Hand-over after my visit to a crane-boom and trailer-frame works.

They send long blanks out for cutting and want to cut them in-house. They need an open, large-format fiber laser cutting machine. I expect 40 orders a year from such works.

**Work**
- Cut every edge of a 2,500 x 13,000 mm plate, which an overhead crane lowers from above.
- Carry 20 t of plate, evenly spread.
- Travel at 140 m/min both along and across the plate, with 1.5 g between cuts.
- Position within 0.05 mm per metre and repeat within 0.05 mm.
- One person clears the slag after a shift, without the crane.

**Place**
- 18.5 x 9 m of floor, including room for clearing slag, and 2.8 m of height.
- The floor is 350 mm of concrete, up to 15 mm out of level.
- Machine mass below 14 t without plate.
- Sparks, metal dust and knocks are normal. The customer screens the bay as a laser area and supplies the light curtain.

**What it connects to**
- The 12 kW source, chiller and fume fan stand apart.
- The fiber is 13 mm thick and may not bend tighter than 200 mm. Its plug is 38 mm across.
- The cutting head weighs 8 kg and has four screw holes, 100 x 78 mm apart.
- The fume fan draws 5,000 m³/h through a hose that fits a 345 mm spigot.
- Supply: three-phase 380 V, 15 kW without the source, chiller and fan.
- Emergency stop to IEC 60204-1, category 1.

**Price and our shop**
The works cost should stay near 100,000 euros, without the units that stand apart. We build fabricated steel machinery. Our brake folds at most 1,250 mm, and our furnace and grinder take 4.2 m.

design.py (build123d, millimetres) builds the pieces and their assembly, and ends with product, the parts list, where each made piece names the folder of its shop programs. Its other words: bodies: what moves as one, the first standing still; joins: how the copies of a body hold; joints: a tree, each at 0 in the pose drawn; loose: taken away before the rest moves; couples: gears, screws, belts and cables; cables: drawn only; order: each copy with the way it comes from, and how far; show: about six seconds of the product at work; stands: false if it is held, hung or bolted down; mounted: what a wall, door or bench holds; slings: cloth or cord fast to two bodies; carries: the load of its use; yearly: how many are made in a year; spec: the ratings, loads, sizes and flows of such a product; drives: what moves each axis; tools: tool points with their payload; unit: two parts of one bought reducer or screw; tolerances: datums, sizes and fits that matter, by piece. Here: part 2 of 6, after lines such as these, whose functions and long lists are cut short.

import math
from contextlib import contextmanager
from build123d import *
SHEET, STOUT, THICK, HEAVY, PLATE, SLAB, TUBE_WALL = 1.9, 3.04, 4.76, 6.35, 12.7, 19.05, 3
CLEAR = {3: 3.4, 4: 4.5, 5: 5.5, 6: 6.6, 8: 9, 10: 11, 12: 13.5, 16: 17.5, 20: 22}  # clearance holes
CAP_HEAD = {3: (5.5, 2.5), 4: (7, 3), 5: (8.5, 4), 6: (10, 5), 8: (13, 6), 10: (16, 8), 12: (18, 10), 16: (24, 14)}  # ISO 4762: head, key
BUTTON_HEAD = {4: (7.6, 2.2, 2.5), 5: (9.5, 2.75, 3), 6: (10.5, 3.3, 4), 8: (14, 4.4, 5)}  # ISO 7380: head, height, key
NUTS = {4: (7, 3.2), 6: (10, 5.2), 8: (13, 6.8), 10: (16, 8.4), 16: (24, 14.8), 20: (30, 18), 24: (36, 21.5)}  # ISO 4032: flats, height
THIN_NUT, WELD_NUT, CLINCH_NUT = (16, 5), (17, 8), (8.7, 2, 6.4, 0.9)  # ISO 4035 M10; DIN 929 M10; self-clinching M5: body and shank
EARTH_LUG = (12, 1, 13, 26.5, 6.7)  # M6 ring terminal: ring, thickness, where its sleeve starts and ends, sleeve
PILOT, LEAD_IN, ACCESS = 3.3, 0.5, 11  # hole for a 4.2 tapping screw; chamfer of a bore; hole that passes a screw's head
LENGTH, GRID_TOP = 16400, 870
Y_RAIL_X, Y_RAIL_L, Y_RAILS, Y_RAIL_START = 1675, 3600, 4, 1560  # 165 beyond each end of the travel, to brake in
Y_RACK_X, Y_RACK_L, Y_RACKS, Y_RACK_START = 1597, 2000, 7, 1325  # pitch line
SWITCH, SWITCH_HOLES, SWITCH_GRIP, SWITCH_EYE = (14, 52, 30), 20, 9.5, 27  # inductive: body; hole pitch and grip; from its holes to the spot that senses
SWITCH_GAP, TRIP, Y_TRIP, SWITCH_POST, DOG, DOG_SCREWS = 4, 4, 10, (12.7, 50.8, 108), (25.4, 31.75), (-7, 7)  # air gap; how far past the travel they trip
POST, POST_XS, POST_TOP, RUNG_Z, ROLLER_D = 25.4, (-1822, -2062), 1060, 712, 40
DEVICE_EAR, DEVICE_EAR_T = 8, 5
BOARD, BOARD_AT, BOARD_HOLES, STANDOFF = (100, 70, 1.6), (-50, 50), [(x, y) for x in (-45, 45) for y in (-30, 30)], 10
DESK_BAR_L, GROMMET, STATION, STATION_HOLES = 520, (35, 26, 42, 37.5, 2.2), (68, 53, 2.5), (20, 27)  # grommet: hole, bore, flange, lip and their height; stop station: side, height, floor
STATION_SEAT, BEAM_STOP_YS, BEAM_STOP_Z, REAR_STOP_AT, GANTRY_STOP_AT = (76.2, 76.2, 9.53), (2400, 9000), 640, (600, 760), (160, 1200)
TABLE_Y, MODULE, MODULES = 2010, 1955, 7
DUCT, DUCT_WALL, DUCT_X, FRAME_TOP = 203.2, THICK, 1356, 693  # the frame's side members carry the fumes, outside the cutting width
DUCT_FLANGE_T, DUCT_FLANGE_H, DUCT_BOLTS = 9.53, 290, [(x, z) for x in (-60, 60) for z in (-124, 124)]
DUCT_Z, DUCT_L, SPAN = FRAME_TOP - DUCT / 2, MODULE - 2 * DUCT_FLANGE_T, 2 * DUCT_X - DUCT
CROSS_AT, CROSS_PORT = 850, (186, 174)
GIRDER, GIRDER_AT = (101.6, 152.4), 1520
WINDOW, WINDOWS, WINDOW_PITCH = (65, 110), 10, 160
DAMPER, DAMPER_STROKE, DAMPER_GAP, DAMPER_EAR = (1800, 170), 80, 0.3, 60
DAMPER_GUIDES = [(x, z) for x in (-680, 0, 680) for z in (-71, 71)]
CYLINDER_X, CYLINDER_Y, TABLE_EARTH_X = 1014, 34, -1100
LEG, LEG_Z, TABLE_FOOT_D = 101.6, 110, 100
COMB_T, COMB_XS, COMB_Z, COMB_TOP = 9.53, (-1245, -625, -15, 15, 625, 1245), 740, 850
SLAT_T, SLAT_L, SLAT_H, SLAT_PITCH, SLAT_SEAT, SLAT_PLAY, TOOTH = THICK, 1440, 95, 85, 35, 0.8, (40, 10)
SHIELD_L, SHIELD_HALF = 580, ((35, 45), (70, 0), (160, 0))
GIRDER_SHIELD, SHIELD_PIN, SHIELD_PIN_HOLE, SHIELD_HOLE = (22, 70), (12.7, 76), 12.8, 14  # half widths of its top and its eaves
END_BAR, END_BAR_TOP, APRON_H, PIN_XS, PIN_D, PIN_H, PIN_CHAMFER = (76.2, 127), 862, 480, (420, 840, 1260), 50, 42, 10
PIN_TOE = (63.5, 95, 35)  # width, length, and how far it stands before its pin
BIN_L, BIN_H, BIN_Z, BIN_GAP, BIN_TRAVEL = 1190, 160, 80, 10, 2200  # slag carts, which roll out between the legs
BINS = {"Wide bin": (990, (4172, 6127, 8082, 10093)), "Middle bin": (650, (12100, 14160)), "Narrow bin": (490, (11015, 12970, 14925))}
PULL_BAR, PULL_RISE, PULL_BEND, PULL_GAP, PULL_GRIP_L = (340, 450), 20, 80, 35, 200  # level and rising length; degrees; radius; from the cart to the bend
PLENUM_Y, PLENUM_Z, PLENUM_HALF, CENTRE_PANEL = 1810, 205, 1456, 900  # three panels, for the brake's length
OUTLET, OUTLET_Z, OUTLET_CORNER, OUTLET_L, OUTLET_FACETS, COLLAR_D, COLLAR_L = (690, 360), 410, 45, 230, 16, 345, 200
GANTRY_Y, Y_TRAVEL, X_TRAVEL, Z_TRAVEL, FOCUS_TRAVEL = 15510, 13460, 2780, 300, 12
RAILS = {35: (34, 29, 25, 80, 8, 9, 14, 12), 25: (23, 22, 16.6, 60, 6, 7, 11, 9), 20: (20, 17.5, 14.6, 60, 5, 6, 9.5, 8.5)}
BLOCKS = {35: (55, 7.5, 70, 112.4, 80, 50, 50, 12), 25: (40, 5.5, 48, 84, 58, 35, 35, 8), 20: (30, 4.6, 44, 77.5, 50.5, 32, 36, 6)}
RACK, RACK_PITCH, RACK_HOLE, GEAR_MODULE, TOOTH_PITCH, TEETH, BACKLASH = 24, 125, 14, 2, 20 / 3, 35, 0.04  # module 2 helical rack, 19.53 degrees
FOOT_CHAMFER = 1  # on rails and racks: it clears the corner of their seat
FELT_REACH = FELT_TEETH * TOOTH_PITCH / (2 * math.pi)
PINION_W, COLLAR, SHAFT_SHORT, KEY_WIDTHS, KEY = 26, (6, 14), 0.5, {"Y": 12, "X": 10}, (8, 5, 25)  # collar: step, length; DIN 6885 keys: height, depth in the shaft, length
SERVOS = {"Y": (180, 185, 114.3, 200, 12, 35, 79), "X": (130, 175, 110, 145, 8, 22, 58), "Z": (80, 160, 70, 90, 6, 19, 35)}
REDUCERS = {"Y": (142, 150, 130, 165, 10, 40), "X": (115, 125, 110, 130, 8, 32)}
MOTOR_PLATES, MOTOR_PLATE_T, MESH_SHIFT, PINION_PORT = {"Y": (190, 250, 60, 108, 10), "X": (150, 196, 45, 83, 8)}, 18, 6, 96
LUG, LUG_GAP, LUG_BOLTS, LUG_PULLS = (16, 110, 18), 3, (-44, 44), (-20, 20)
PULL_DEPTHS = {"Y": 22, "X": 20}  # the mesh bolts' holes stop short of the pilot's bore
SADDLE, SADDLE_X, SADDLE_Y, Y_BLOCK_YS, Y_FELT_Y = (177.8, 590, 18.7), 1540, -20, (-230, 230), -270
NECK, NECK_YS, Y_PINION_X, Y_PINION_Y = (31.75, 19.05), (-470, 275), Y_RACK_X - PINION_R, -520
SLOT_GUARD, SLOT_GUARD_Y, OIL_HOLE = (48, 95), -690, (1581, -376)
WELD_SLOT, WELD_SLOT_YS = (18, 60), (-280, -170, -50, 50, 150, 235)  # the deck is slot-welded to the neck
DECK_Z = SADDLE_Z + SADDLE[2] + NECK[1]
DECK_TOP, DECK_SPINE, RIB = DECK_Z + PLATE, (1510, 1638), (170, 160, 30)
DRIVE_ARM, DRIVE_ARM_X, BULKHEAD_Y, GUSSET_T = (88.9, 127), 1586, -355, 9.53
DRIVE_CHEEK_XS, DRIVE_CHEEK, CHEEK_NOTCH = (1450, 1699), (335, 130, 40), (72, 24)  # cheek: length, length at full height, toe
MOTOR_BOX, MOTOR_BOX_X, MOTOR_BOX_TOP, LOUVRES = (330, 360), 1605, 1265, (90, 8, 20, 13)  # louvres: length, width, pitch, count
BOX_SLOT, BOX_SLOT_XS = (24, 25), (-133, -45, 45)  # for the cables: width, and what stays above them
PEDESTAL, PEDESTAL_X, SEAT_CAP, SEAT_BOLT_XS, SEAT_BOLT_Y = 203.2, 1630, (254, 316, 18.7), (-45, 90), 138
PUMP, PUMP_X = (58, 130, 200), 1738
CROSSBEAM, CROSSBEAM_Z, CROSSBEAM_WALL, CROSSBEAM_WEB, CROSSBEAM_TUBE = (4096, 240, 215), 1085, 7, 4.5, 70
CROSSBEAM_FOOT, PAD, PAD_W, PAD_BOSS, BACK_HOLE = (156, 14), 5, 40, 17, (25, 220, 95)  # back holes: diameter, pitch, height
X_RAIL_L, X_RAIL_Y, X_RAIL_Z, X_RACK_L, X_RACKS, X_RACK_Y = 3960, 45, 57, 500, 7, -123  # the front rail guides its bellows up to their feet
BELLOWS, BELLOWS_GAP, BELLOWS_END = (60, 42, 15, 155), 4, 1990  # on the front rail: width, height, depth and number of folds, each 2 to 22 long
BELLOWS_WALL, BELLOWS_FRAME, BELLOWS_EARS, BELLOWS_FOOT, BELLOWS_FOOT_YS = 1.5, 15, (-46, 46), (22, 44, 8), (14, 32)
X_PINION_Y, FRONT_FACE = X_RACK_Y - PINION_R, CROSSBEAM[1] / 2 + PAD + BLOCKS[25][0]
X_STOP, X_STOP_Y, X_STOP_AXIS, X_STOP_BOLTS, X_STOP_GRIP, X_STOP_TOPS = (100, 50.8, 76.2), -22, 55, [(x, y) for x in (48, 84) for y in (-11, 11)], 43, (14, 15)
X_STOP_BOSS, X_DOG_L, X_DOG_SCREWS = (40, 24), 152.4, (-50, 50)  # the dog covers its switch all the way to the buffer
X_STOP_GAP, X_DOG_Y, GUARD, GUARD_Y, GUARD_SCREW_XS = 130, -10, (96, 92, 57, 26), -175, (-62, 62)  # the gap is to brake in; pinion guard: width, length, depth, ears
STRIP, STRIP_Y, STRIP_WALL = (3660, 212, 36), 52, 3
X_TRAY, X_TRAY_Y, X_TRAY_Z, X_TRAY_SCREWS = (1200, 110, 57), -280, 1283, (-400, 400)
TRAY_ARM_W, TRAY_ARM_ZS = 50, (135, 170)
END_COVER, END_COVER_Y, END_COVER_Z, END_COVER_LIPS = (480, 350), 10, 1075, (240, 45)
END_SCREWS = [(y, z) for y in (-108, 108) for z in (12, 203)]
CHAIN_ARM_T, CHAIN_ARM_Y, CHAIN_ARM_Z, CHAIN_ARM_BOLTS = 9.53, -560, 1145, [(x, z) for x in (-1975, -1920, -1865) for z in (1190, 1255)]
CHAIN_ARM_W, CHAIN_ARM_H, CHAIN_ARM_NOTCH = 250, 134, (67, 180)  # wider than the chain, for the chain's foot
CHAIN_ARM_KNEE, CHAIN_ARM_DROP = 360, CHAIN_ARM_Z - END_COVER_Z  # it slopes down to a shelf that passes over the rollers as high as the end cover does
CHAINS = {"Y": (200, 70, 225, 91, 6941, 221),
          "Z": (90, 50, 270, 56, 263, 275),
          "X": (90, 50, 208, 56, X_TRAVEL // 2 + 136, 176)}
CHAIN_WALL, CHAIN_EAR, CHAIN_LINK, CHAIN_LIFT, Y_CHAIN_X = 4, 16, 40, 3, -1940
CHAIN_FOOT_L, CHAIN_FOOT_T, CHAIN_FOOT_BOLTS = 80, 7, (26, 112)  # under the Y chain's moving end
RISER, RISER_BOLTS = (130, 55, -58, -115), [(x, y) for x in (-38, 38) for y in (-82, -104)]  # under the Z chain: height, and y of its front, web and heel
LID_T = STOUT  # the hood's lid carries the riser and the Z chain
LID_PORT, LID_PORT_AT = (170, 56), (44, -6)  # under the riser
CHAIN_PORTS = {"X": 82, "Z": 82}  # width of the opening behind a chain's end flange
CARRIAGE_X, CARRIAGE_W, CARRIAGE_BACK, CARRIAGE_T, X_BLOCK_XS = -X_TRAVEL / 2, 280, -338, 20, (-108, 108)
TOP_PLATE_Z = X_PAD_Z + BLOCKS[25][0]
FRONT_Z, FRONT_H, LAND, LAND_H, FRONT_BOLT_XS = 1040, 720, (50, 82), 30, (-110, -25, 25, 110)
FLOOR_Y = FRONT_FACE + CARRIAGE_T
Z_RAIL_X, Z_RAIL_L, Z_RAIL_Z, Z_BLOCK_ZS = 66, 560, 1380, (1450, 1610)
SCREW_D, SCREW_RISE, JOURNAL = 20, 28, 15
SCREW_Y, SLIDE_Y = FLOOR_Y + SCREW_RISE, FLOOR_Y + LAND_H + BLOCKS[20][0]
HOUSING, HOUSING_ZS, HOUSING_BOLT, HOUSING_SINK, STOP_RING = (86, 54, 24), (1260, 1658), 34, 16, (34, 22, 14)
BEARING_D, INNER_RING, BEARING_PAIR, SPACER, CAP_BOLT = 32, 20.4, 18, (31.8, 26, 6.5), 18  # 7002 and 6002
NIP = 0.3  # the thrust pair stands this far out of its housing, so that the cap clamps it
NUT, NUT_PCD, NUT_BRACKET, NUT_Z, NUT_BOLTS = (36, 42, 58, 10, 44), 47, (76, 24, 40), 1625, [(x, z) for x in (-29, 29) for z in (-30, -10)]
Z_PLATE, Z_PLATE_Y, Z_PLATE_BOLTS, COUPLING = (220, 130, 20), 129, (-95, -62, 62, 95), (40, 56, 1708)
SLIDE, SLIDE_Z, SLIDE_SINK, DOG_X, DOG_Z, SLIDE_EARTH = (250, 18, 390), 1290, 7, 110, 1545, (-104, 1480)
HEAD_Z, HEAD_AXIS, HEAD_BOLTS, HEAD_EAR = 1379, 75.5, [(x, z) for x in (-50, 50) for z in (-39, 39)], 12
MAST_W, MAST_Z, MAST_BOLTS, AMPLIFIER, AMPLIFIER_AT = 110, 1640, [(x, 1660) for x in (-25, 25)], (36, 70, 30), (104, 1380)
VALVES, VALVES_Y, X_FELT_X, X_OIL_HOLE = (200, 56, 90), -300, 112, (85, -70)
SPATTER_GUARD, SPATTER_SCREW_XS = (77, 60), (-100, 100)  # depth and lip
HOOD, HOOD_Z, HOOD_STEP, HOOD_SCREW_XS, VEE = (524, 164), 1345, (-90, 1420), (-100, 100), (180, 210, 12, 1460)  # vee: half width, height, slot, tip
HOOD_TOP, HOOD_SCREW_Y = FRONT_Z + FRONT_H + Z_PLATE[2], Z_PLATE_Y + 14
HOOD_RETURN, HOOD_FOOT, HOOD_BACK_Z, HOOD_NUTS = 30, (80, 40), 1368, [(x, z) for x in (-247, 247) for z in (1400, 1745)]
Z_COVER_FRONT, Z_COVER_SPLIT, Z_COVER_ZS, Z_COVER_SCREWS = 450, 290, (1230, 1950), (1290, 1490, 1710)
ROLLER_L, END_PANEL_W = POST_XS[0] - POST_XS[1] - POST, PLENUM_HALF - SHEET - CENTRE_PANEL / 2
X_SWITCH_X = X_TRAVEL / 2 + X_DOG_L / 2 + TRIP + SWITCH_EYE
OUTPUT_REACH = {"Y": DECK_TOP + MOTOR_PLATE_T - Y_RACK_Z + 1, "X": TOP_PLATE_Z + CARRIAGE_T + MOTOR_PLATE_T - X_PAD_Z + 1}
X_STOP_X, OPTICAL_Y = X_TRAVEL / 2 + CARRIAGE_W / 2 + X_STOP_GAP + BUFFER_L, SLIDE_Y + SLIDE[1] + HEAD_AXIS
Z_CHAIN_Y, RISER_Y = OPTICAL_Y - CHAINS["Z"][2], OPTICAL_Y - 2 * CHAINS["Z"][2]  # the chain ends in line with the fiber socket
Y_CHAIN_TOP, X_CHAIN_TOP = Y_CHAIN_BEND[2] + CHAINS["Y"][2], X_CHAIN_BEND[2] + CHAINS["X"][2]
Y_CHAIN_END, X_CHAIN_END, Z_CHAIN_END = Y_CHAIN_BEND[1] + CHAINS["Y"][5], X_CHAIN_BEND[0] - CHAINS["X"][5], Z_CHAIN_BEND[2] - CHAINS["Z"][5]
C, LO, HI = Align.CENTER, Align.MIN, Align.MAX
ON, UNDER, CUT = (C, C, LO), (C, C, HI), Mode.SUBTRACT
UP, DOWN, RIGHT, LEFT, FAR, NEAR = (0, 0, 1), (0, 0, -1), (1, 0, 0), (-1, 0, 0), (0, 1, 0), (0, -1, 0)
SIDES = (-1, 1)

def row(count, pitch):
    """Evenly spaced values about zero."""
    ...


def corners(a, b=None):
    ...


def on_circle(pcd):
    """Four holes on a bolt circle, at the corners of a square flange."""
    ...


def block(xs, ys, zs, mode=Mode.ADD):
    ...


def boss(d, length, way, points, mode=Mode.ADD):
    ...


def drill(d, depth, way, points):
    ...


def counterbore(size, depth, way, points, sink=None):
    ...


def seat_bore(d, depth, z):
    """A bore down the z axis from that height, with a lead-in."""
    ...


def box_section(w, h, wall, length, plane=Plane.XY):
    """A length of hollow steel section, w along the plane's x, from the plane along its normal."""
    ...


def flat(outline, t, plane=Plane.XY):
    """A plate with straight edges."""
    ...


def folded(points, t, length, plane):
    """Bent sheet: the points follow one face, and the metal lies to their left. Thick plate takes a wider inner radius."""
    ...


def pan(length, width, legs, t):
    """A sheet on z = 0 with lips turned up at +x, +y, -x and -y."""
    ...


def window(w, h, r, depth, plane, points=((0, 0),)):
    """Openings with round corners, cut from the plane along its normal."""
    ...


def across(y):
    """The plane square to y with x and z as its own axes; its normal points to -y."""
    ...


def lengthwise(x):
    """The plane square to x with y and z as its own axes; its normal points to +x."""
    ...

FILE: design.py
def make_duct_blank():
    with BuildPart() as blank:
        block(row(2, DUCT), (0, DUCT_FLANGE_T), (-DUCT_FLANGE_H / 2, END_BAR_TOP - DUCT_Z))
        drill(CLEAR[10] + 1, DUCT_FLANGE_T, FAR, [(x, 0, z) for x, z in DUCT_BOLTS])
    return blank.part


def make_end_bar():
    with BuildPart() as bar:
        box_section(*END_BAR, THICK, SPAN + 2 * DUCT, lengthwise(-SPAN / 2 - DUCT))
    return bar.part


def make_apron():
    """Keeps sparks from the operator's end."""
    with BuildPart() as apron:
        Box(SPAN - 10, SHEET, APRON_H, align=(C, HI, HI))
    return apron.part


def make_stop_pin():
    """The plate is steered against these as it is lowered."""
    with BuildPart() as pin:
        Cylinder(PIN_D / 2, PIN_H, align=ON)
        chamfer(pin.edges().sort_by(Axis.Z)[-1], PIN_CHAMFER)
    return pin.part


def make_pin_toe():
    """The plate's edge lies against it. It is lower than the nozzle's cone, and keeps the head's lock ring off the pin."""
    with BuildPart() as toe:
        Box(*PIN_TOE[:2], PLATE, align=(C, LO, LO))
    return toe.part


def shield_xs():
    return [(a + b) / 2 for a, b in zip(COMB_XS, COMB_XS[1:]) if b - a > SHIELD_L]


def make_cross_duct():
    with BuildPart() as duct:
        box_section(DUCT, DUCT, DUCT_WALL, SPAN, lengthwise(-SPAN / 2))
        window(*WINDOW, 10, DUCT_WALL, across(DUCT_WALL - DUCT / 2), [(x, 0) for x in row(WINDOWS, WINDOW_PITCH)])
        drill(6, DUCT_WALL, FAR, [(x, -DUCT / 2, z) for x, z in (*DAMPER_GUIDES, (TABLE_EARTH_X, 0))])
        drill(SHIELD_PIN_HOLE, DUCT_WALL, DOWN, [(x, 0, DUCT / 2) for x in shield_xs()])
    return duct.part


def make_girder():
    with BuildPart() as girder:
        box_section(*GIRDER, HEAVY, SPAN, lengthwise(-SPAN / 2))
        drill(SHIELD_PIN_HOLE, HEAVY, DOWN, [(x, 0, GIRDER[1] / 2) for x in shield_xs()])
    return girder.part


def make_leg():
    with BuildPart() as leg:
        box_section(LEG, LEG, HEAVY, FRAME_TOP - DUCT - LEG_Z)
    return leg.part


def make_leg_plate():
    with BuildPart() as plate:
        Box(LEG + 16, LEG + 16, SLAB, align=UNDER)
        drill(20, SLAB, DOWN, [(0, 0, 0)])
    return plate.part


def make_comb():
    """Full depth from cross duct to girder, and tapered toward its overhanging ends."""
    half, count, rise, top = MODULE / 2 - 2, MODULE // SLAT_PITCH, COMB_Z - FRAME_TOP, COMB_TOP - FRAME_TOP
    near, far = CROSS_AT - DUCT / 2 - MODULE / 2, GIRDER_AT + GIRDER[0] / 2 - MODULE / 2
    with BuildPart() as comb:
        with BuildSketch(lengthwise(-COMB_T / 2)):
            Polygon((-half, rise), (near, 0), (far, 0), (half, rise), (half, top), (-half, top), align=None)
            with Locations(*[(y, top) for y in row(count, SLAT_PITCH)]):
                Rectangle(SLAT_T + SLAT_PLAY, SLAT_SEAT, align=(C, HI), mode=CUT)
        extrude(amount=COMB_T)
    return comb.part


def make_slat():
    """Half of a toothed slat, from the table's middle outward; its tips are z = 0. Two halves fit the laser's table."""
    pitch, depth = TOOTH
    teeth = [p for k in range(SLAT_L // pitch) for p in ((k * pitch + 1, -depth), (k * pitch + pitch / 2 - 2, 0), (k * pitch + pitch / 2 + 2, 0), ((k + 1) * pitch - 1, -depth))]
    with BuildPart() as slat:
        flat([(1, -SLAT_H), (SLAT_L - 1, -SLAT_H), *teeth[::-1]], SLAT_T, across(SLAT_T / 2))
        with Locations(*[(x, 0, COMB_TOP - SLAT_SEAT - GRID_TOP) for x in COMB_XS if x > 0]):
            Box(COMB_T + 1.5, SLAT_T, SLAT_H, align=UNDER, mode=CUT)
    return slat.part


def ridge(half):
    """A roof that sheds slag; a pin through its top keeps it from sliding and tipping."""
    with BuildPart() as shield:
        folded([*[(-y, z) for y, z in half[::-1]], *half], STOUT, SHIELD_L, lengthwise(-SHIELD_L / 2))
        drill(SHIELD_HOLE, STOUT, UP, [(0, 0, half[0][1])])
    return shield.part


def make_heat_shield():
    """Over the cross duct and its damper."""
    return ridge(SHIELD_HALF)


def make_girder_shield():
    """Its eaves, at 45 degrees, lie on the girder's round corners."""
    corner = 2 * HEAVY
    apex = GIRDER[0] / 2 - corner * (2 - math.sqrt(2))
    return ridge([(y, apex - y) for y in GIRDER_SHIELD])


def make_shield_pin():
    with BuildPart() as pin:
        Cylinder(SHIELD_PIN[0] / 2, SHIELD_PIN[1], align=ON)
    return pin.part


def make_damper():
    """A slotted plate, drawn shut; its back is y = 0, and the cylinder pulls on its ear."""
    half, travel = DAMPER[0] / 2, DAMPER_STROKE
    with BuildPart() as damper:
        folded([(half, -DAMPER_EAR), (half, 0), (-half, 0)], STOUT, DAMPER[1], Plane.XY.offset(-DAMPER[1] / 2))
        window(*WINDOW, 10, STOUT, across(0), [(x - travel, 0) for x in row(WINDOWS, WINDOW_PITCH)])
        window(travel + 9, 8.4, 4.2, STOUT, across(0), [(x - travel / 2, z) for x, z in DAMPER_GUIDES])
        drill(CLEAR[10], STOUT, LEFT, [(half, DAMPER_GAP - CYLINDER_Y, 0)])
    return damper.part


def make_cylinder_bracket():
    with BuildPart() as bracket:
        block((0, THICK), (-2 * CYLINDER_Y, 0), (-40, 40))
        window(2 * CYLINDER_Y + 22.3, 22.3, 11.15, THICK, lengthwise(0), [(-2 * CYLINDER_Y, 0)])
    return bracket.part


def slag_bin(name):
    with BuildPart() as tub:
        pan(BIN_L, BINS[name][0], [BIN_H] * 4, SHEET)
    return tub.part


def make_wide_bin():
    return slag_bin("Wide bin")


def make_middle_bin():
    return slag_bin("Middle bin")


def make_narrow_bin():
    return slag_bin("Narrow bin")


def make_pull_bar():
    """Runs under a cart's floor, and rises from x = 0 to a grip just under the side beam."""
    rise = math.radians(PULL_RISE)
    with BuildPart() as bar:
        with BuildLine(Plane.XZ) as path:
            FilletPolyline((-PULL_BAR[0], 0), (0, 0), (PULL_BAR[1] * math.cos(rise), PULL_BAR[1] * math.sin(rise)), radius=PULL_BEND)
        with BuildSketch(lengthwise(-PULL_BAR[0])):
            RectangleRounded(POST, POST, 2 * TUBE_WALL)
            RectangleRounded(POST - 2 * TUBE_WALL, POST - 2 * TUBE_WALL, TUBE_WALL, mode=CUT)
        sweep(path=path.wire())
    return bar.part


def make_pull_grip():
    with BuildPart() as grip:
        box_section(POST, POST, TUBE_WALL, PULL_GRIP_L, across(PULL_GRIP_L / 2))
    return grip.part


def plenum_panel(width):
    """The white face is y = 0; top and bottom are turned back to close the plenum."""
    depth, height = TABLE_Y - THICK - PLENUM_Y, GRID_TOP - PLENUM_Z
    with BuildPart() as panel:
        folded([(depth, height), (0, height), (0, 0), (depth, 0)], SHEET, width, lengthwise(-width / 2))
    return panel.part


def make_end_panel():
    return plenum_panel(END_PANEL_W)


def make_outlet_panel():
    with BuildPart() as panel:
        add(plenum_panel(CENTRE_PANEL))
        window(OUTLET[0] - 16, OUTLET[1] - 16, OUTLET_CORNER - 8, SHEET, across(SHEET), [(0, OUTLET_Z - PLENUM_Z)])
    return panel.part


def make_plenum_back():
    with BuildPart() as back:
        block((0, PLENUM_HALF), row(2, THICK), (0, GRID_TOP - PLENUM_Z))
        window(DUCT - 20, DUCT - 20, 10, THICK, across(THICK / 2), [(DUCT_X, DUCT_Z - PLENUM_Z)])
        drill(CLEAR[10] + 1, THICK, FAR, [(DUCT_X + x, -THICK / 2, DUCT_Z - PLENUM_Z + z) for x, z in DUCT_BOLTS])
    return back.part


def make_plenum_end():
    with BuildPart() as end:
        block(row(2, SHEET), (0, TABLE_Y - THICK - PLENUM_Y), (0, GRID_TOP - PLENUM_Z))
    return end.part


def make_outlet_flange():
    with BuildPart() as flange:
        block(row(2, OUTLET[0] + 30), (-STOUT, 0), row(2, OUTLET[1] + 30))
        window(OUTLET[0] - 16, OUTLET[1] - 16, OUTLET_CORNER - 8, STOUT, across(0))
    return flange.part


def outlet_creases():
    """The creases of the upper half of the square-to-round, each from the wide end to the round one."""
    step, creases = 2 * math.pi / OUTLET_FACETS, []
    for k in range(OUTLET_FACETS // 2):
        way = Vector(math.cos((k + 0.5) * step), 0, math.sin((k + 0.5) * step)) / math.cos(step / 2)
        corner = Vector(math.copysign(OUTLET[0] / 2 - OUTLET_CORNER, way.X), 0, OUTLET[1] / 2 - OUTLET_CORNER)
        creases.append((corner + way * OUTLET_CORNER, Vector(0, -OUTLET_L, 0) + way * (COLLAR_D / 2)))
    seams = [(Vector(s * OUTLET[0] / 2, 0, 0), Vector(s * COLLAR_D / 2, -OUTLET_L, 0)) for s in (1, -1)]
    return [seams[0], *creases, seams[1]]


def make_outlet_half():
    """A square-to-round, bumped on the brake in narrow facets."""
    creases = outlet_creases()
    normals = [(b[0] - a[0]).cross(a[1] - a[0]).normalized() for a, b in zip(creases, creases[1:])]
    normals = [n if n.dot(a[0]) > 0 else -n for n, a in zip(normals, creases)]
    edges, bends = [], []
    for (wide, narrow), before, after in zip(creases, [normals[0], *normals], [*normals, normals[-1]]):
        inward, run = (before + after) * (-2 * SHEET / (1 + before.dot(after))), (narrow - wide) / OUTLET_L
        rim = [inward + n * r for n in (before, after) for r in (2 * SHEET, SHEET)]
        wide, narrow = wide + run * max(p.Y for p in rim), narrow + run * min(p.Y for p in rim)  # neither end stands out of its plane
        edges += [(wide + p, narrow + p) for p in rim[::2]]
        if before != after:
            strip = Face(Wire.make_polygon([wide + rim[0], narrow + rim[0], narrow + rim[1], wide + rim[1]]))
            bends.append(Solid.revolve(strip, before.get_angle(after), Axis(wide + inward, before.cross(after))))
    with BuildPart() as half:
        for (a, b), (c, d), normal in zip(edges[1::2], edges[2::2], normals):
            extrude(Face(Wire.make_polygon([a, b, d, c])), SHEET, dir=-normal)
        add(bends)
    return half.part


def make_outlet_ring():
    with BuildPart() as ring:
        boss(COLLAR_D + 6, STOUT, NEAR, [(0, 0, 0)])
        drill(COLLAR_D - 12, STOUT, NEAR, [(0, 0, 0)])
    return ring.part


def make_outlet_collar():
    with BuildPart() as collar:
        boss(COLLAR_D, COLLAR_L, NEAR, [(0, 0, 0)])
        drill(COLLAR_D - 2 * SHEET, COLLAR_L, NEAR, [(0, 0, 0)])
    return collar.part


# Gantry seats: x from the drive's axis toward the outside, y from the crossbeam's centre

def block_holes(size):
    return corners(BLOCKS[size][5] / 2, BLOCKS[size][6] / 2)


def saddle_screws():
    return [(Y_RAIL_X - SADDLE_X + u, y + v) for y in Y_BLOCK_YS for u, v in block_holes(35)]


def make_saddle():
    """x from its inner edge, y from its middle. Its screws are sunk, to pass under the rail cover; with a felt axle's hole at each end it serves either side."""
    with BuildPart() as saddle:
        Box(*SADDLE, align=(LO, C, LO))
        counterbore(8, SADDLE[2], DOWN, [(x, y, SADDLE[2]) for x, y in saddle_screws()])
        drill(8, SADDLE[2], UP, [(Y_RACK_X - FELT_REACH - SADDLE_X, s * Y_FELT_Y, 0) for s in SIDES])
    return saddle.part


def make_neck():
    with BuildPart() as neck:
        block(row(2, NECK[0]), NECK_YS, (0, NECK[1]))
    return neck.part


def make_slot_guard():
    """Keeps fingers from the pinion along the slot between the rail covers."""
    with BuildPart() as guard:
        Box(SLOT_GUARD[0], THICK, SLOT_GUARD[1], align=UNDER)
    return guard.part


def drive_seat(axis, t, plane):
    """The holes under a motor plate: for the pinion, the plate's screws and the mesh lug. The rack lies toward the plane's +x."""
    w, _, x, y, screw = MOTOR_PLATES[axis]
    for d, points in ((PINION_PORT, [(0, 0)]), (screw, corners(x, y)), (6, [(w / 2 + LUG_GAP + LUG[0] / 2, v) for v in LUG_BOLTS])):
        drill(d, t, UP, [plane.from_local_coords(p) for p in points])


def motor_box_screws():
    return [(s * MOTOR_BOX[0] / 2, y) for s in SIDES for y in (-120, 120)]


def make_deck():
    x, half = MOTOR_BOX_X - Y_PINION_X, MOTOR_BOX[0] / 2
    with BuildPart() as deck:
        with BuildSketch():
            with Locations((x, Y_PINION_Y)):
                RectangleRounded(*MOTOR_BOX, 5)
            with Locations((DECK_SPINE[0] - Y_PINION_X, Y_PINION_Y)):
                Rectangle(DECK_SPINE[1] - DECK_SPINE[0], NECK_YS[1] - Y_PINION_Y, align=(LO, LO))
            with Locations((PEDESTAL_X - Y_PINION_X, 0)):
                Rectangle(2 * (PEDESTAL_X - DECK_SPINE[0]), PEDESTAL + 24)
        extrude(amount=PLATE)
        drive_seat("Y", PLATE, Plane((0, Y_PINION_Y, 0)))
        window(*WELD_SLOT, WELD_SLOT[0] / 2, PLATE, Plane.XY, [(0, y) for y in WELD_SLOT_YS])
        drill(6, PLATE, UP, [(PUMP_X - Y_PINION_X, Y_PINION_Y + y, 0) for y in row(2, PUMP[1] + 2 * DEVICE_EAR)])
        drill(8, PLATE, UP, [(OIL_HOLE[0] - Y_PINION_X, OIL_HOLE[1], 0)])
        for u, v in motor_box_screws():
            drill(5, 14, (-u / half, 0, 0), [(x + u, Y_PINION_Y + v, PLATE / 2)])
    return deck.part


def make_pedestal():
    with BuildPart() as pedestal:
        box_section(PEDESTAL, PEDESTAL, HEAVY, CROSSBEAM_Z - SEAT_CAP[2] - DECK_TOP)
    return pedestal.part


def make_seat_rib():
    length, height, toe = RIB
    with BuildPart() as rib:
        flat([(0, 0), (length, 0), (length, toe), (toe, height), (0, height)], DUCT_FLANGE_T, lengthwise(-DUCT_FLANGE_T / 2))
    return rib.part


def make_drive_arm():
    """y from the pedestal's back."""
    with BuildPart() as arm:
        box_section(*DRIVE_ARM, HEAVY, -BULKHEAD_Y - GUSSET_T - PEDESTAL / 2, across(0))
    return arm.part


def make_drive_bulkhead():
    with BuildPart() as bulkhead:
        Box(DRIVE_CHEEK_XS[1] - DRIVE_CHEEK_XS[0] + GUSSET_T, GUSSET_T, DRIVE_ARM[1], align=(C, LO, LO))
    return bulkhead.part


def make_drive_cheek():
    """y from the bulkhead; the mesh bolts go in through its notch."""
    (length, full, toe), height, (w, h) = DRIVE_CHEEK, DRIVE_ARM[1], CHEEK_NOTCH
    with BuildPart() as cheek:
        flat([(-length, 0), (0, 0), (0, height), (-full, height), (-length, toe)], GUSSET_T, lengthwise(-GUSSET_T / 2))
        window(w, 2 * h, 10, GUSSET_T, lengthwise(-GUSSET_T / 2), [(Y_PINION_Y - BULKHEAD_Y, 0)])
    return cheek.part


def seat_bolts():
    return [(x, s * SEAT_BOLT_Y) for x in SEAT_BOLT_XS for s in SIDES]


def make_seat_cap():
    with BuildPart() as cap:
        Box(*SEAT_CAP, align=UNDER)
        drill(10, SEAT_CAP[2], DOWN, [(x, y, 0) for x, y in seat_bolts()])
        drill(8, SEAT_CAP[2], DOWN, [(sum(SEAT_BOLT_XS) / 2, s * SEAT_BOLT_Y, 0) for s in SIDES])
    return cap.part


def motor_plate(axis):
    """The reducer's pilot sits in its bore; slots let it shift toward the rack, at +x."""
    (w, length, x, y, screw), (_, _, pilot, pcd, bolt, _) = MOTOR_PLATES[axis], REDUCERS[axis]
    with BuildPart() as plate:
        with BuildSketch():
            RectangleRounded(w, length, 8)
        extrude(amount=MOTOR_PLATE_T)
        seat_bore(pilot, MOTOR_PLATE_T, MOTOR_PLATE_T)
        window(CLEAR[screw] + MESH_SHIFT, CLEAR[screw], CLEAR[screw] / 2, MOTOR_PLATE_T, Plane.XY, corners(x, y))
        counterbore(bolt, MOTOR_PLATE_T, UP, [(u, v, 0) for u, v in on_circle(pcd)])
        drill(8, PULL_DEPTHS[axis], LEFT, [(w / 2, v, MOTOR_PLATE_T / 2) for v in LUG_PULLS])
    return plate.part


def make_y_motor_plate():
    return motor_plate("Y")


def make_x_motor_plate():
    return motor_plate("X")


def sleeve_sizes(axis):
    """Outside, bore and length of the sleeve between a reducer's shaft collar and its pinion."""
    shaft = REDUCERS[axis][5]
    return shaft + COLLAR[0], shaft + 0.1, OUTPUT_REACH[axis] - PINION_W - COLLAR[1]


def make_y_sleeve():
    return make_ring(*sleeve_sizes("Y"))


def make_x_sleeve():
    return make_ring(*sleeve_sizes("X"))


def make_mesh_lug():
    with BuildPart() as lug:
        Box(*LUG, align=ON)
        drill(CLEAR[6], LUG[2], DOWN, [(0, y, LUG[2]) for y in LUG_BOLTS])
        drill(CLEAR[8], LUG[0], LEFT, [(LUG[0] / 2, y, LUG[2] / 2) for y in LUG_PULLS])
    return lug.part


def make_motor_box():
    """The louvred back and one side; z from the deck's underside."""
    (half, deep), height = [v / 2 + SHEET for v in MOTOR_BOX], MOTOR_BOX_TOP - SHEET - DECK_Z
    length, width, pitch, count = LOUVRES
    with BuildPart() as box:
        folded([(-half, deep - 2 * SHEET), (-half, -deep), (half - SHEET, -deep)], SHEET, height, Plane.XY)
        window(length, width, width / 2, SHEET, across(SHEET - deep), [(x, height / 2 + z) for x in row(2, 160) for z in row(count, pitch)])
        drill(CLEAR[5], SHEET, LEFT, [(x, y, PLATE / 2) for x, y in motor_box_screws() if x < 0])
    return box.part


def make_motor_box_side():
    """Welded on, since a box this deep would strike the brake's ram."""
    half, deep = [v / 2 + SHEET for v in MOTOR_BOX]
    with BuildPart() as side:
        block((half - SHEET, half), (-deep, deep - 2 * SHEET), (0, MOTOR_BOX_TOP - SHEET - DECK_Z))
        drill(CLEAR[5], SHEET, RIGHT, [(x, y, PLATE / 2) for x, y in motor_box_screws() if x > 0])
    return side.part

def make_motor_box_lid():
    """Top and front wall; the slots let the box lift off its cables and the drive arm. z from its top."""
    (half, deep), bottom, (w, above) = [v / 2 + SHEET for v in MOTOR_BOX], DECK_TOP + 2 - MOTOR_BOX_TOP, BOX_SLOT
    with BuildPart() as lid:
        folded([(deep, bottom), (deep, 0), (-deep, 0)], SHEET, 2 * half, lengthwise(-half))
        window(w, -2 * (bottom + above), w / 2, SHEET, across(deep), [(x, bottom) for x in BOX_SLOT_XS])
        window(DRIVE_ARM[0] + 2 * (MOTOR_BOX_X - DRIVE_ARM_X) + 12, 2 * DRIVE_ARM[1], 4, SHEET, across(deep), [(0, bottom)])
    return lid.part


# Crossbeam: z from its underside

def crossbeam_section(stock=0):
    """Eight webs round a central tube, a foot on each side, and pads with shoulders for two rails and the rack."""
    (_, w, h), wall, rail = CROSSBEAM, CROSSBEAM_WALL, RAILS[25][0] / 2 - stock
    rack_back, rack_pad = X_RACK_Y + RACK - GEAR_MODULE - stock, X_RACK_Y + RACK + 6
    with BuildSketch() as hollow:
        with Locations((0, h / 2)):
            Rectangle(w - 2 * wall, h - 2 * wall)
            Circle(CROSSBEAM_TUBE / 2 + CROSSBEAM_WEB, mode=CUT)
            for k in range(4):
                Rectangle(2 * w, CROSSBEAM_WEB, rotation=22.5 + 45 * k, mode=CUT)
        with Locations((X_RAIL_Y, h + PAD - PAD_BOSS / 2)):
            Rectangle(PAD_W, PAD_BOSS, mode=CUT)
        with Locations((w / 2 + PAD - PAD_BOSS / 2, X_RAIL_Z)):
            Rectangle(PAD_BOSS, PAD_W, mode=CUT)
        with Locations((X_STOP_Y, h)):
            Rectangle(*X_STOP_BOSS, align=(C, HI), mode=CUT)
        with Locations(*[(y, z) for y, z in END_SCREWS]):
            Rectangle(20, 20, mode=CUT)
    with BuildSketch() as section:
        Rectangle(w, h, align=(C, LO))
        with Locations((0, CROSSBEAM_FOOT[1])):
            Rectangle(2 * CROSSBEAM_FOOT[0], CROSSBEAM_FOOT[1] + stock, align=(C, HI))
        for y0, y1, rise in ((X_RAIL_Y - PAD_W / 2, X_RAIL_Y + rail, PAD + stock), (X_RAIL_Y + rail, X_RAIL_Y + PAD_W / 2, PAD + 3), (2 - w / 2, rack_back, PAD + stock), (rack_back, rack_pad, PAD + 3)):
            with Locations((y0, h)):
                Rectangle(y1 - y0, rise, align=(LO, LO))
        for z0, z1, rise in ((X_RAIL_Z - rail, X_RAIL_Z + PAD_W / 2, PAD + stock), (X_RAIL_Z - PAD_W / 2, X_RAIL_Z - rail, PAD + 3)):
            with Locations((w / 2, z0)):
                Rectangle(rise, z1 - z0, align=(LO, LO))
        add(hollow.sketch, mode=CUT)
        with Locations((0, h / 2)):
            Circle(CROSSBEAM_TUBE / 2, mode=CUT)
    return section.sketch


def tray_arm_xs():
    return [x + s for x in row(3, X_TRAY[0]) for s in X_TRAY_SCREWS]


def make_crossbeam():
    (length, w, h), wall, pitch = CROSSBEAM, CROSSBEAM_WALL, RAILS[25][3]
    rail_xs, bellows_xs = row(X_RAIL_L // pitch, pitch), [s * (BELLOWS_END + y) for s in SIDES for y in BELLOWS_FOOT_YS]
    with BuildPart() as beam:
        with BuildSketch(lengthwise(-length / 2)):
            add(crossbeam_section())
        extrude(amount=length)
        drill(6, 15, DOWN, [(x, X_RAIL_Y, h + PAD) for x in rail_xs])
        drill(6, 15, NEAR, [(x, w / 2 + PAD, X_RAIL_Z) for x in rail_xs + bellows_xs])
        drill(6, 18, DOWN, [(x, X_RACK_Y + RACK_HOLE, h + PAD) for x in row(X_RACKS * X_RACK_L // RACK_PITCH, RACK_PITCH)])
        drill(8, 21, DOWN, [(s * (X_STOP_X + x), X_STOP_Y + y, h) for s in SIDES for x, y in X_STOP_BOLTS])
        drill(4, 10, DOWN, [(s * X_SWITCH_X, X_DOG_Y + y, h) for s in SIDES for y in row(2, SWITCH_HOLES)])
        drill(BACK_HOLE[0], wall, FAR, [(x, -w / 2, BACK_HOLE[2]) for x in row(16, BACK_HOLE[1])])
        drill(6, wall, FAR, [(x, -w / 2, z) for x in tray_arm_xs() for z in TRAY_ARM_ZS])
        drill(6, wall, FAR, [(x, -w / 2, z - CROSSBEAM_Z) for x, z in CHAIN_ARM_BOLTS])
        for side in SIDES:
            drill(CLEAR[10], CROSSBEAM_FOOT[1], DOWN, [(side * (PEDESTAL_X + x), y, CROSSBEAM_FOOT[1]) for x, y in seat_bolts()])
            drill(8, CROSSBEAM_FOOT[1], DOWN, [(side * (PEDESTAL_X + sum(SEAT_BOLT_XS) / 2), -SEAT_BOLT_Y, CROSSBEAM_FOOT[1])])
            drill(6, 16, (-side, 0, 0), [(side * length / 2, y, z) for y, z in END_SCREWS])
    return beam.part


def make_x_stop():
    """Its face, at x = 0, carries the buffer; the top strip rests on it."""
    length, w, h = X_STOP
    with BuildPart() as stop:
        block((0, length), row(2, w), (0, h))
        counterbore(8, h, DOWN, [(x, y, h) for x, y in X_STOP_BOLTS], sink=h - X_STOP_GRIP)
        drill(6, 19, DOWN, [(X_STOP_TOPS[0], s * X_STOP_TOPS[1], h) for s in SIDES])
        drill(8, 26, RIGHT, [(0, 0, X_STOP_AXIS)])
    return stop.part


def strip_section():
    _, w, h = STRIP
    with BuildSketch() as section:
        RectangleRounded(w, h, 4, align=(C, LO))
        with Locations(*[(y, h / 2) for y in row(3, (w - STRIP_WALL) / 3)]):
            RectangleRounded((w - 4 * STRIP_WALL) / 3, h - 2 * STRIP_WALL, 1.5, mode=CUT)
    return section.sketch


def strip_screws():
    return [(s * (X_STOP_X + X_STOP_TOPS[0]), X_STOP_Y - STRIP_Y + y * X_STOP_TOPS[1]) for s in SIDES for y in SIDES]


def make_top_strip():
    """Covers the top rail; the carriage's top plate runs under it."""
    with BuildPart() as strip:
        with BuildSketch(lengthwise(-STRIP[0] / 2)):
            add(strip_section())
        extrude(amount=STRIP[0])
        drill(ACCESS, STRIP_WALL, DOWN, [(x, y, STRIP[2]) for x, y in strip_screws()])
        drill(CLEAR[6], STRIP_WALL, UP, [(x, y, 0) for x, y in strip_screws()])
    return strip.part


def make_tray_arm():
    """y from the crossbeam's back, z from the tray's underside."""
    reach, drop = X_TRAY_Y - X_TRAY[1] / 2 + CROSSBEAM[1] / 2, CROSSBEAM_Z - X_TRAY_Z
    with BuildPart() as arm:
        folded([(0, drop + TRAY_ARM_ZS[0] - 14), (0, 0), (reach, 0)], THICK, TRAY_ARM_W, lengthwise(-TRAY_ARM_W / 2))
        drill(CLEAR[6], THICK, NEAR, [(0, 0, drop + z) for z in TRAY_ARM_ZS])
        drill(4, THICK, DOWN, [(0, X_TRAY_Y + CROSSBEAM[1] / 2, 0)])
    return arm.part


def make_x_tray():
    length, w, h = X_TRAY
    with BuildPart() as tray:
        folded([(-w / 2, h), (-w / 2, 0), (w / 2, 0), (w / 2, h)], SHEET, length - 1, lengthwise((1 - length) / 2))
        drill(CLEAR[4], SHEET, UP, [(x, 0, 0) for x in X_TRAY_SCREWS])
    return tray.part


def make_x_anchor_tray():
    with BuildPart() as tray:
        add(make_x_tray())
        drill(CLEAR[6], SHEET, UP, [(X_CHAIN_END - CHAIN_LINK - CHAIN_EAR / 2, y, 0) for y in chain_bolts("X")])
    return tray.part


def chain_port(axis, depth, plane, hole=CLEAR[6]):
    """The opening and screw holes for a chain's end flange; the chain's width lies along the plane's x."""
    window(CHAIN_PORTS[axis], CHAINS[axis][1] - 2 * CHAIN_WALL, 5, depth, plane)
    drill(hole, depth, plane.z_dir, [plane.from_local_coords(p) for p in chain_flange_holes(axis)])


def make_chain_arm():
    """The Y chain's moving end lies on its shelf. x from the chain's middle, y from the crossbeam's back, z from its heel."""
    w, end, low = CHAIN_ARM_W, CHAIN_ARM_Y + CROSSBEAM[1] / 2, -CHAIN_ARM_DROP
    with BuildPart() as arm:
        folded([(end - CHAIN_FOOT_L, low), (-CHAIN_ARM_KNEE, low), (0, 0), (0, CHAIN_ARM_H)], CHAIN_ARM_T, w, lengthwise(-w / 2))
        with Locations(Rot(math.degrees(math.atan2(CHAIN_ARM_DROP, CHAIN_ARM_KNEE)), 0, 0)):
            block((-w / 2, CHAIN_ARM_NOTCH[0] - w / 2), (-CHAIN_ARM_NOTCH[1], CHAIN_ARM_H), (low, CHAIN_ARM_H + CHAIN_ARM_T), CUT)  # clears the end cover
        drill(CLEAR[6], CHAIN_ARM_T, NEAR, [(x - Y_CHAIN_X, 0, z - CHAIN_ARM_Z) for x, z in CHAIN_ARM_BOLTS])
        drill(6, CHAIN_ARM_T, UP, [(x, end + y, low) for y, x in chain_foot_holes()])
    return arm.part


def end_cover(side):
    """Its face lies on z = 0 and y is up; the top and front lips are deep."""
    (w, h), (deep, short) = END_COVER, END_COVER_LIPS
    with BuildPart() as cover:
        pan(w, h, (deep, deep, short, short) if side < 0 else (short, deep, deep, short), SHEET)
        drill(CLEAR[6], SHEET, UP, [(side * (END_COVER_Y - y), CROSSBEAM_Z + z - END_COVER_Z - h / 2, 0) for y, z in END_SCREWS])
        for d, points in ((CLEAR[4], corners(*STATION_HOLES)), (12, [(0, 0)])):  # for the stop station and its cable
            drill(d, SHEET, (side, 0, 0), [(-side * w / 2, GANTRY_STOP_AT[1] - END_COVER_Z - h / 2 + v, GANTRY_STOP_AT[0] + u) for u, v in points])
    return cover.part


def make_left_end_cover():
    return end_cover(-1)


def make_right_end_cover():
    return end_cover(1)


# Carriage

def make_top_plate():
    t = CARRIAGE_T
    with BuildPart() as plate:
        block(row(2, CARRIAGE_W), (CARRIAGE_BACK, FRONT_FACE), (0, t))
        counterbore(6, t, DOWN, [(x + v, X_RAIL_Y + u, t) for x in X_BLOCK_XS for u, v in block_holes(25)])
        drive_seat("X", t, Plane((0, X_PINION_Y, 0), FAR, UP))
        drill(8, t, UP, [(X_FELT_X, X_RACK_Y - FELT_REACH, 0)])
        drill(7, t, UP, [(*X_OIL_HOLE, 0)])
        drill(5, t, UP, [(x, GUARD_Y, 0) for x in GUARD_SCREW_XS])
        counterbore(5, t, DOWN, [(x, X_DOG_Y, t) for x in X_DOG_SCREWS])
        drill(6, t, UP, [(x, VALVES_Y, 0) for x in row(2, VALVES[0] + 2 * DEVICE_EAR)])
        drill(8, 24, NEAR, [(x, FRONT_FACE, t / 2) for x in FRONT_BOLT_XS])
        drill(6, 16, FAR, [(x, CARRIAGE_BACK, t / 2) for x in HOOD_SCREW_XS])
    return plate.part


def make_pinion_guard():
    """Hangs from the top plate round the X pinion; the tray's wall shuts its back."""
    w, length, depth, ear = GUARD
    side = [(w / 2 + ear, 0), (w / 2, 0), (w / 2, -depth)]
    with BuildPart() as guard:
        folded([*side, *[(-x, z) for x, z in side[::-1]]], SHEET, length, across(length / 2))
        drill(CLEAR[5], SHEET, DOWN, [(x, 0, 0) for x in GUARD_SCREW_XS])
    return guard.part


def dog(room, length, screw_ys):
    """A steel target that hangs from z = 0 and passes over its switches, which lie on a face that far away."""
    with BuildPart() as target:
        Box(DOG[0], length, room - SWITCH[0] - SWITCH_GAP, align=UNDER)
        drill(5, 14, DOWN, [(0, y, 0) for y in screw_ys])
    return target.part


def make_x_dog():
    return dog(PAD + BLOCKS[25][0], X_DOG_L, X_DOG_SCREWS)


def make_z_dog():
    return dog(SLIDE_Y - FLOOR_Y, DOG[1], DOG_SCREWS)


def z_switches():
    """Each Z switch's height at its screws, and the way that it points."""
    reach = DOG[1] / 2 + TRIP + SWITCH_EYE
    return [(DOG_Z + reach, -1), (DOG_Z - Z_TRAVEL - reach, 1)]


def make_front_plate():
    """y from its back, z from its lower edge. Two raised lands carry the Z rails, and the screw lies between them."""
    t, z0, seat, pitch = CARRIAGE_T, FRONT_Z, CARRIAGE_T + LAND_H, RAILS[20][3]
    with BuildPart() as plate:
        with BuildSketch():
            Rectangle(CARRIAGE_W, t, align=(C, LO))
            with Locations(*[(s * sum(LAND) / 2, 0) for s in SIDES]):
                Rectangle(LAND[1] - LAND[0], seat, align=(C, LO))
            with Locations((Z_RAIL_X + RAILS[20][0] / 2, 0)):
                Rectangle(LAND[1] - Z_RAIL_X - RAILS[20][0] / 2, seat + 3, align=(LO, LO))
        extrude(amount=FRONT_H)
        drill(5, 15, NEAR, [(s * Z_RAIL_X, seat, Z_RAIL_Z - z0 + z) for s in SIDES for z in row(Z_RAIL_L // pitch, pitch)])
        counterbore(6, t, NEAR, [(x + v, t, CROSSBEAM_Z + X_RAIL_Z - z0 + u) for x in X_BLOCK_XS for u, v in block_holes(25)])
        counterbore(8, t, NEAR, [(x, t, TOP_PLATE_Z + t / 2 - z0) for x in FRONT_BOLT_XS])
        drill(6, t, NEAR, [(s * HOUSING_BOLT, t, z + k * HOUSING[2] / 2 - z0) for s in SIDES for k, z in zip(SIDES, HOUSING_ZS)])
        drill(4, 12, NEAR, [(DOG_X + x, t, z - z0) for x in row(2, SWITCH_HOLES) for z, _ in z_switches()])
        drill(6, 18, DOWN, [(x, t / 2, FRONT_H) for x in Z_PLATE_BOLTS])
        for side in SIDES:
            drill(5, 14, (-side, 0, 0), [(side * CARRIAGE_W / 2, t / 2, z - z0) for z in (*Z_COVER_SCREWS, *[CROSSBEAM_Z + X_RAIL_Z + v for v in BELLOWS_EARS])])
        drill(5, 14, UP, [(x, t / 2, 0) for x in SPATTER_SCREW_XS])
    return plate.part


def make_spatter_guard():
    """A floor under the Z rails and screw; while the head cuts, the slide plate shuts their front. y and z as for the front plate."""
    depth, lip_h = SPATTER_GUARD
    with BuildPart() as guard:
        folded([(0, -SHEET), (depth, -SHEET), (depth, lip_h)], SHEET, CARRIAGE_W, lengthwise(-CARRIAGE_W / 2))
        drill(CLEAR[5], SHEET, DOWN, [(x, CARRIAGE_T / 2, 0) for x in SPATTER_SCREW_XS])
    return guard.part


def make_screw_housing():
    """The screw's axis is z; the bearings go in from above, down to a shoulder."""
    w, depth, h = HOUSING
    with BuildPart() as housing:
        block(row(2, w), (-SCREW_RISE, depth - SCREW_RISE), (0, h))
        drill(BEARING_D - 6, h, DOWN, [(0, 0, h)])
        seat_bore(BEARING_D, BEARING_PAIR - NIP, h)
        drill(4, 12, DOWN, [(x, y, h) for x, y in corners(CAP_BOLT)])
        counterbore(6, depth, NEAR, [(s * HOUSING_BOLT, depth - SCREW_RISE, h / 2) for s in SIDES], sink=HOUSING_SINK)
    return housing.part


def make_bearing_cap():
    with BuildPart() as cap:
        with BuildSketch():
            RectangleRounded(2 * CAP_BOLT + 15, 2 * CAP_BOLT + 15, 5)
            Circle(BEARING_D / 2 - 3, mode=CUT)
            with Locations(*corners(CAP_BOLT)):
                Circle(2.5, mode=CUT)
        extrude(amount=THICK)
    return cap.part


def make_bearing_spacer():
    """Leaves the lower bearing about two millimetres to float."""
    return make_ring(*SPACER)


def make_nut_bracket():
    w, back, h = NUT_BRACKET
    with BuildPart() as bracket:
        block(row(2, w), (-back, SLIDE_Y - SCREW_Y), (-h, 0))
        seat_bore(NUT[0], h, 0)
        drill(6, 18, DOWN, [(x, y, 0) for x, y in on_circle(NUT_PCD)])
        drill(6, 18, NEAR, [(x, SLIDE_Y - SCREW_Y, z) for x, z in NUT_BOLTS])
    return bracket.part


def make_z_motor_plate():
    """The screw's axis is z."""
    (w, depth, t), (_, _, pilot, pcd, screw, _, _) = Z_PLATE, SERVOS["Z"]
    with BuildPart() as plate:
        block(row(2, w), (Z_PLATE_Y - SCREW_Y, Z_PLATE_Y - SCREW_Y + depth), (0, t))
        seat_bore(pilot, t, t)
        drill(screw, t, DOWN, [(x, y, t) for x, y in on_circle(pcd)])
        counterbore(6, t, DOWN, [(x, FRONT_FACE + CARRIAGE_T / 2 - SCREW_Y, t) for x in Z_PLATE_BOLTS])
        drill(6, t, DOWN, [(x, HOOD_SCREW_Y - SCREW_Y, t) for x in HOOD_SCREW_XS])
    return plate.part


def make_slide_plate():
    """y from its back, z from its lower edge."""
    (w, t, h), z0 = SLIDE, SLIDE_Z
    with BuildPart() as plate:
        Box(w, t, h, align=(C, LO, LO))
        counterbore(5, t, NEAR, [(s * Z_RAIL_X + u, t, z + v - z0) for s in SIDES for z in Z_BLOCK_ZS for u, v in block_holes(20)], sink=SLIDE_SINK)
        counterbore(6, t, NEAR, [(x, t, NUT_Z + z - z0) for x, z in NUT_BOLTS])
        counterbore(5, t, NEAR, [(DOG_X, t, DOG_Z + z - z0) for z in DOG_SCREWS], sink=SLIDE_SINK)
        drill(6, t, NEAR, [(x, t, HEAD_Z + z - z0) for x, z in HEAD_BOLTS] + [(x, t, z - z0) for x, z in (*MAST_BOLTS, SLIDE_EARTH)])
        drill(5, t, NEAR, [(AMPLIFIER_AT[0], t, AMPLIFIER_AT[1] + z - z0) for z in row(2, AMPLIFIER[1] + 2 * DEVICE_EAR)])
    return plate.part


def make_chain_mast():
    """Carries the Z chain's moving end over the fiber socket; y from the slide's front."""
    top = Z_CHAIN_END - CHAIN_LINK - MAST_Z
    with BuildPart() as mast:
        folded([(HEAD_AXIS + 55, top), (0, top), (0, 0)], HEAVY, MAST_W, lengthwise(-MAST_W / 2))
        drill(CLEAR[6], HEAVY, FAR, [(x, 0, z - MAST_Z) for x, z in MAST_BOLTS])
        chain_port("Z", HEAVY, Plane((0, Z_CHAIN_Y + CHAINS["Z"][2] - SLIDE_Y - SLIDE[1], top - HEAVY)), 6)
    return mast.part


def make_chain_riser():
    """Lifts the Z chain's other end off the hood, so that the fiber turns up into it in one wide bend; y from the chain's middle."""
    height, front, web, heel = RISER
    with BuildPart() as riser:
        folded([(front, height), (web, height), (web, HEAVY), (heel, HEAVY)], HEAVY, MAST_W, lengthwise(-MAST_W / 2))
        drill(CLEAR[6], HEAVY, UP, [(x, y, 0) for x, y in RISER_BOLTS])
        chain_port("Z", HEAVY, Plane.XY.offset(height - HEAVY), 6)
    return riser.part


def hood_wall(side):
    """A side of the pale cover over the X drive; y from the top plate's rear edge, to which its foot is screwed.
    Its front is cut away for the top strip, and its rear flange holds the back's nuts."""
    half, front = side * HOOD[0] / 2, HOOD[1] - CARRIAGE_BACK
    folded([(side * (CARRIAGE_W / 2 + 4), front), (half, front), (half, -SHEET), (side * HOOD_FOOT[0], -SHEET)][::-side], SHEET, HOOD_TOP - HOOD_Z, Plane.XY)
    block((0, half), (HOOD_STEP[0] - CARRIAGE_BACK, front), (0, HOOD_STEP[1] - HOOD_Z), CUT)
    block((0, half - side * HOOD_RETURN), (-SHEET, 0), (HOOD_FOOT[1], HOOD_TOP - HOOD_Z), CUT)
    drill(CLEAR[6], SHEET, NEAR, [(x, 0, TOP_PLATE_Z + CARRIAGE_T / 2 - HOOD_Z) for x in HOOD_SCREW_XS if x * side > 0])
    drill(CLINCH_NUT[2], SHEET, NEAR, [(x, 0, z - HOOD_Z) for x, z in HOOD_NUTS if x * side > 0])


def make_hood_back():
    """Has a vee-shaped vent, and comes off to reach the X drive and the gas valves."""
    spread, rise, slot, tip = VEE
    tip, thick = tip - HOOD_BACK_Z, slot * math.hypot(1, rise / spread)
    with BuildPart() as back:
        with BuildSketch(across(0)):
            RectangleRounded(HOOD[0], HOOD_TOP + LID_T - HOOD_BACK_Z, 2 * SHEET, align=(C, LO))
            Polygon((0, tip), (spread, tip + rise), (spread, tip + rise + thick), (0, tip + thick), (-spread, tip + rise + thick), (-spread, tip + rise), align=None, mode=CUT)
        extrude(amount=SHEET)
        drill(CLEAR[5], SHEET, NEAR, [(x, 0, z - HOOD_BACK_Z) for x, z in HOOD_NUTS])
    return back.part


def make_left_hood_side():
    with BuildPart() as side:
        hood_wall(-1)
    return side.part


def make_right_hood_side():
    """The X chain ends on it."""
    with BuildPart() as side:
        hood_wall(1)
        chain_port("X", SHEET, Plane((HOOD[0] / 2 - SHEET, X_TRAY_Y - CARRIAGE_BACK, X_CHAIN_TOP - HOOD_Z), FAR, RIGHT))
    return side.part


def make_hood_lid():
    with BuildPart() as lid:
        with BuildSketch():
            RectangleRounded(HOOD[0], HOOD[1] - CARRIAGE_BACK + SHEET, 2 * SHEET, align=(C, LO))
        extrude(amount=LID_T)
        y = SHEET - CARRIAGE_BACK
        drill(CLEAR[6], LID_T, UP, [(x, y + HOOD_SCREW_Y, 0) for x in HOOD_SCREW_XS])
        drill(CLEAR[6], LID_T, UP, [(u, y + RISER_Y + v, 0) for u, v in RISER_BOLTS])
        window(*LID_PORT, 10, LID_T, Plane((0, y + RISER_Y, 0)), [LID_PORT_AT])
    return lid.part


def make_z_cover():
    """Front and top; it slides off forward, past the chain. y from the front plate's back, z from the top."""
    front, split, (bottom, top), (w, h) = Z_COVER_FRONT - FRONT_FACE, Z_COVER_SPLIT - FRONT_FACE, Z_COVER_ZS, CHAINS["Z"][:2]
    with BuildPart() as cover:
        folded([(front, bottom - top), (front, 0), (split + 1, 0)], SHEET, CARRIAGE_W, lengthwise(-CARRIAGE_W / 2))
        window(w + 30, 4 * h, 10, SHEET, Plane.XY.offset(-SHEET), [(0, split)])
    return cover.part


def make_z_cover_back():
    """Stands on the hood's lid and roofs the motor, which is aired through its slots."""
    foot, w = HOOD_TOP + LID_T + SHEET - Z_COVER_ZS[1], CARRIAGE_W - 2
    with BuildPart() as back:
        folded([(Z_COVER_SPLIT - FRONT_FACE, 0), (-SHEET, 0), (-SHEET, foot), (Z_PLATE_Y - FRONT_FACE, foot)], SHEET, w, lengthwise(-w / 2))
        window(8, 110, 4, SHEET, across(0), [(x, foot / 2) for x in row(11, 18)])
        drill(CLEAR[6], SHEET, DOWN, [(x, HOOD_SCREW_Y - FRONT_FACE, foot) for x in HOOD_SCREW_XS])
    return back.part


def make_z_cover_side():
    bottom, top = Z_COVER_ZS
    with BuildPart() as side:
        with BuildSketch(lengthwise(-SHEET / 2)):
            RectangleRounded(Z_COVER_FRONT - FRONT_FACE, top - bottom, 2 * SHEET, align=(LO, HI))
            with Locations(*[(CARRIAGE_T / 2, z - top) for z in Z_COVER_SCREWS]):
                Circle(CLEAR[5] / 2, mode=CUT)
        extrude(amount=SHEET)
    return side.part


# Bought parts

def socket(key, top, depth):
    with BuildSketch(Plane.XY.offset(top)) as hexagon:
        RegularPolygon(key / 2, 6, major_radius=False)
    extrude(hexagon.sketch, -depth, mode=CUT)


def make_cap_screw(d, length):
    with BuildPart() as screw:
        Cylinder(CAP_HEAD[d][0] / 2, d, align=ON)
        Cylinder(d / 2, length, align=UNDER)
        socket(CAP_HEAD[d][1], d, 0.55 * d)
    return screw.part


def make_button_screw(d, length):
    head, height, key = BUTTON_HEAD[d]
    with BuildPart() as screw:
        Cylinder(head / 2, 0.3 * height, align=ON)
        with Locations((0, 0, 0.3 * height)):
            Cone(head / 2, 0.65 * key, 0.7 * height, align=ON)
        Cylinder(d / 2, length, align=UNDER)
        socket(key, height, 0.6 * height)
    return screw.part


def make_tapping_screw():
    with BuildPart() as screw:
        Cylinder(4, 2, align=ON)
        with Locations((0, 0, 2)):
            Cone(4, 2.6, 1.5, align=ON)
        Cylinder(2.1, 9.6, align=UNDER)
        with Locations((0, 0, -9.6)):
            Cone(0.4, 2.1, 3.4, align=UNDER)
    return screw.part


def hexagon(flats, height, z=0):
    with BuildSketch(Plane.XY.offset(z)) as outline:
        RegularPolygon(flats / 2, 6, major_radius=False)
    extrude(outline.sketch, height)


def make_hex_bolt(d, length):
    with BuildPart() as bolt:
        hexagon(NUTS[d][0], 2 * d / 3)
        Cylinder(d / 2, length, align=UNDER)
    return bolt.part


def make_nut(d, flats, height):
    with BuildPart() as nut:
        hexagon(flats, height)
        drill(d, height, UP, [(0, 0, 0)])
    return nut.part


def make_clinch_nut():
    body, height, shank, depth = CLINCH_NUT
    with BuildPart() as nut:
        Cylinder(body / 2, height, align=ON)
        Cylinder(shank / 2, depth, align=UNDER)
        drill(5, height + depth, DOWN, [(0, 0, height)])
    return nut.part


def make_bearing_lock_nut():
    """Its nose bears on the inner ring alone."""
    with BuildPart() as nut:
        Cylinder(10, 8, align=ON)
        boss(24, 6.5, DOWN, [(0, 0, 8)])
        drill(JOURNAL, 8, UP, [(0, 0, 0)])
    return nut.part


def make_earth_lug():
    """Its wire leaves toward +y."""
    ring, t, start, end, sleeve = EARTH_LUG
    with BuildPart() as lug:
        Cylinder(ring / 2, t, align=ON)
        block(row(2, sleeve - 2), (0, start + 1), (0, t))
        boss(sleeve, end - start, FAR, [(0, start, sleeve / 2 + 0.1)])
        drill(6.4, t, UP, [(0, 0, 0)])
    return lug.part


def make_pin(d, length, way=UP):
    with BuildPart() as pin:
        boss(d, length, way, [(0, 0, 0)])
        chamfer(pin.edges().filter_by(GeomType.CIRCLE), 0.6)
    return pin.part


def make_ring(outer, bore, height):
    with BuildPart() as ring:
        Cylinder(outer / 2, height, align=ON)
        drill(bore, height, UP, [(0, 0, 0)])
    return ring.part


def make_shoulder_screw():
    with BuildPart() as screw:
        Cylinder(3, 6, align=UNDER)
        Cylinder(4, 4, align=ON)
        boss(16, 5, UP, [(0, 0, 4)])
        socket(4, 9, 3)
    return screw.part


def make_standoff():
    with BuildPart() as standoff:
        hexagon(5.5, STANDOFF)
        Cylinder(1.5, 4, align=UNDER)
        drill(3, 7, DOWN, [(0, 0, STANDOFF)])
    return standoff.part


def rail_section(size, play, length, mode=Mode.ADD):
    w, h, waist = RAILS[size][0] / 2 + play, RAILS[size][1], RAILS[size][2] / 2 + play
    half = [(w - FOOT_CHAMFER, 0), (w, FOOT_CHAMFER), (w, 0.45 * h), (waist, 0.58 * h), (waist, 0.68 * h), (w, 0.8 * h), (w, h + play)]
    with BuildSketch(across(length / 2)) as section:
        Polygon(*half, *[(-x, z) for x, z in half[::-1]], align=None)
    extrude(section.sketch, length, mode=mode)
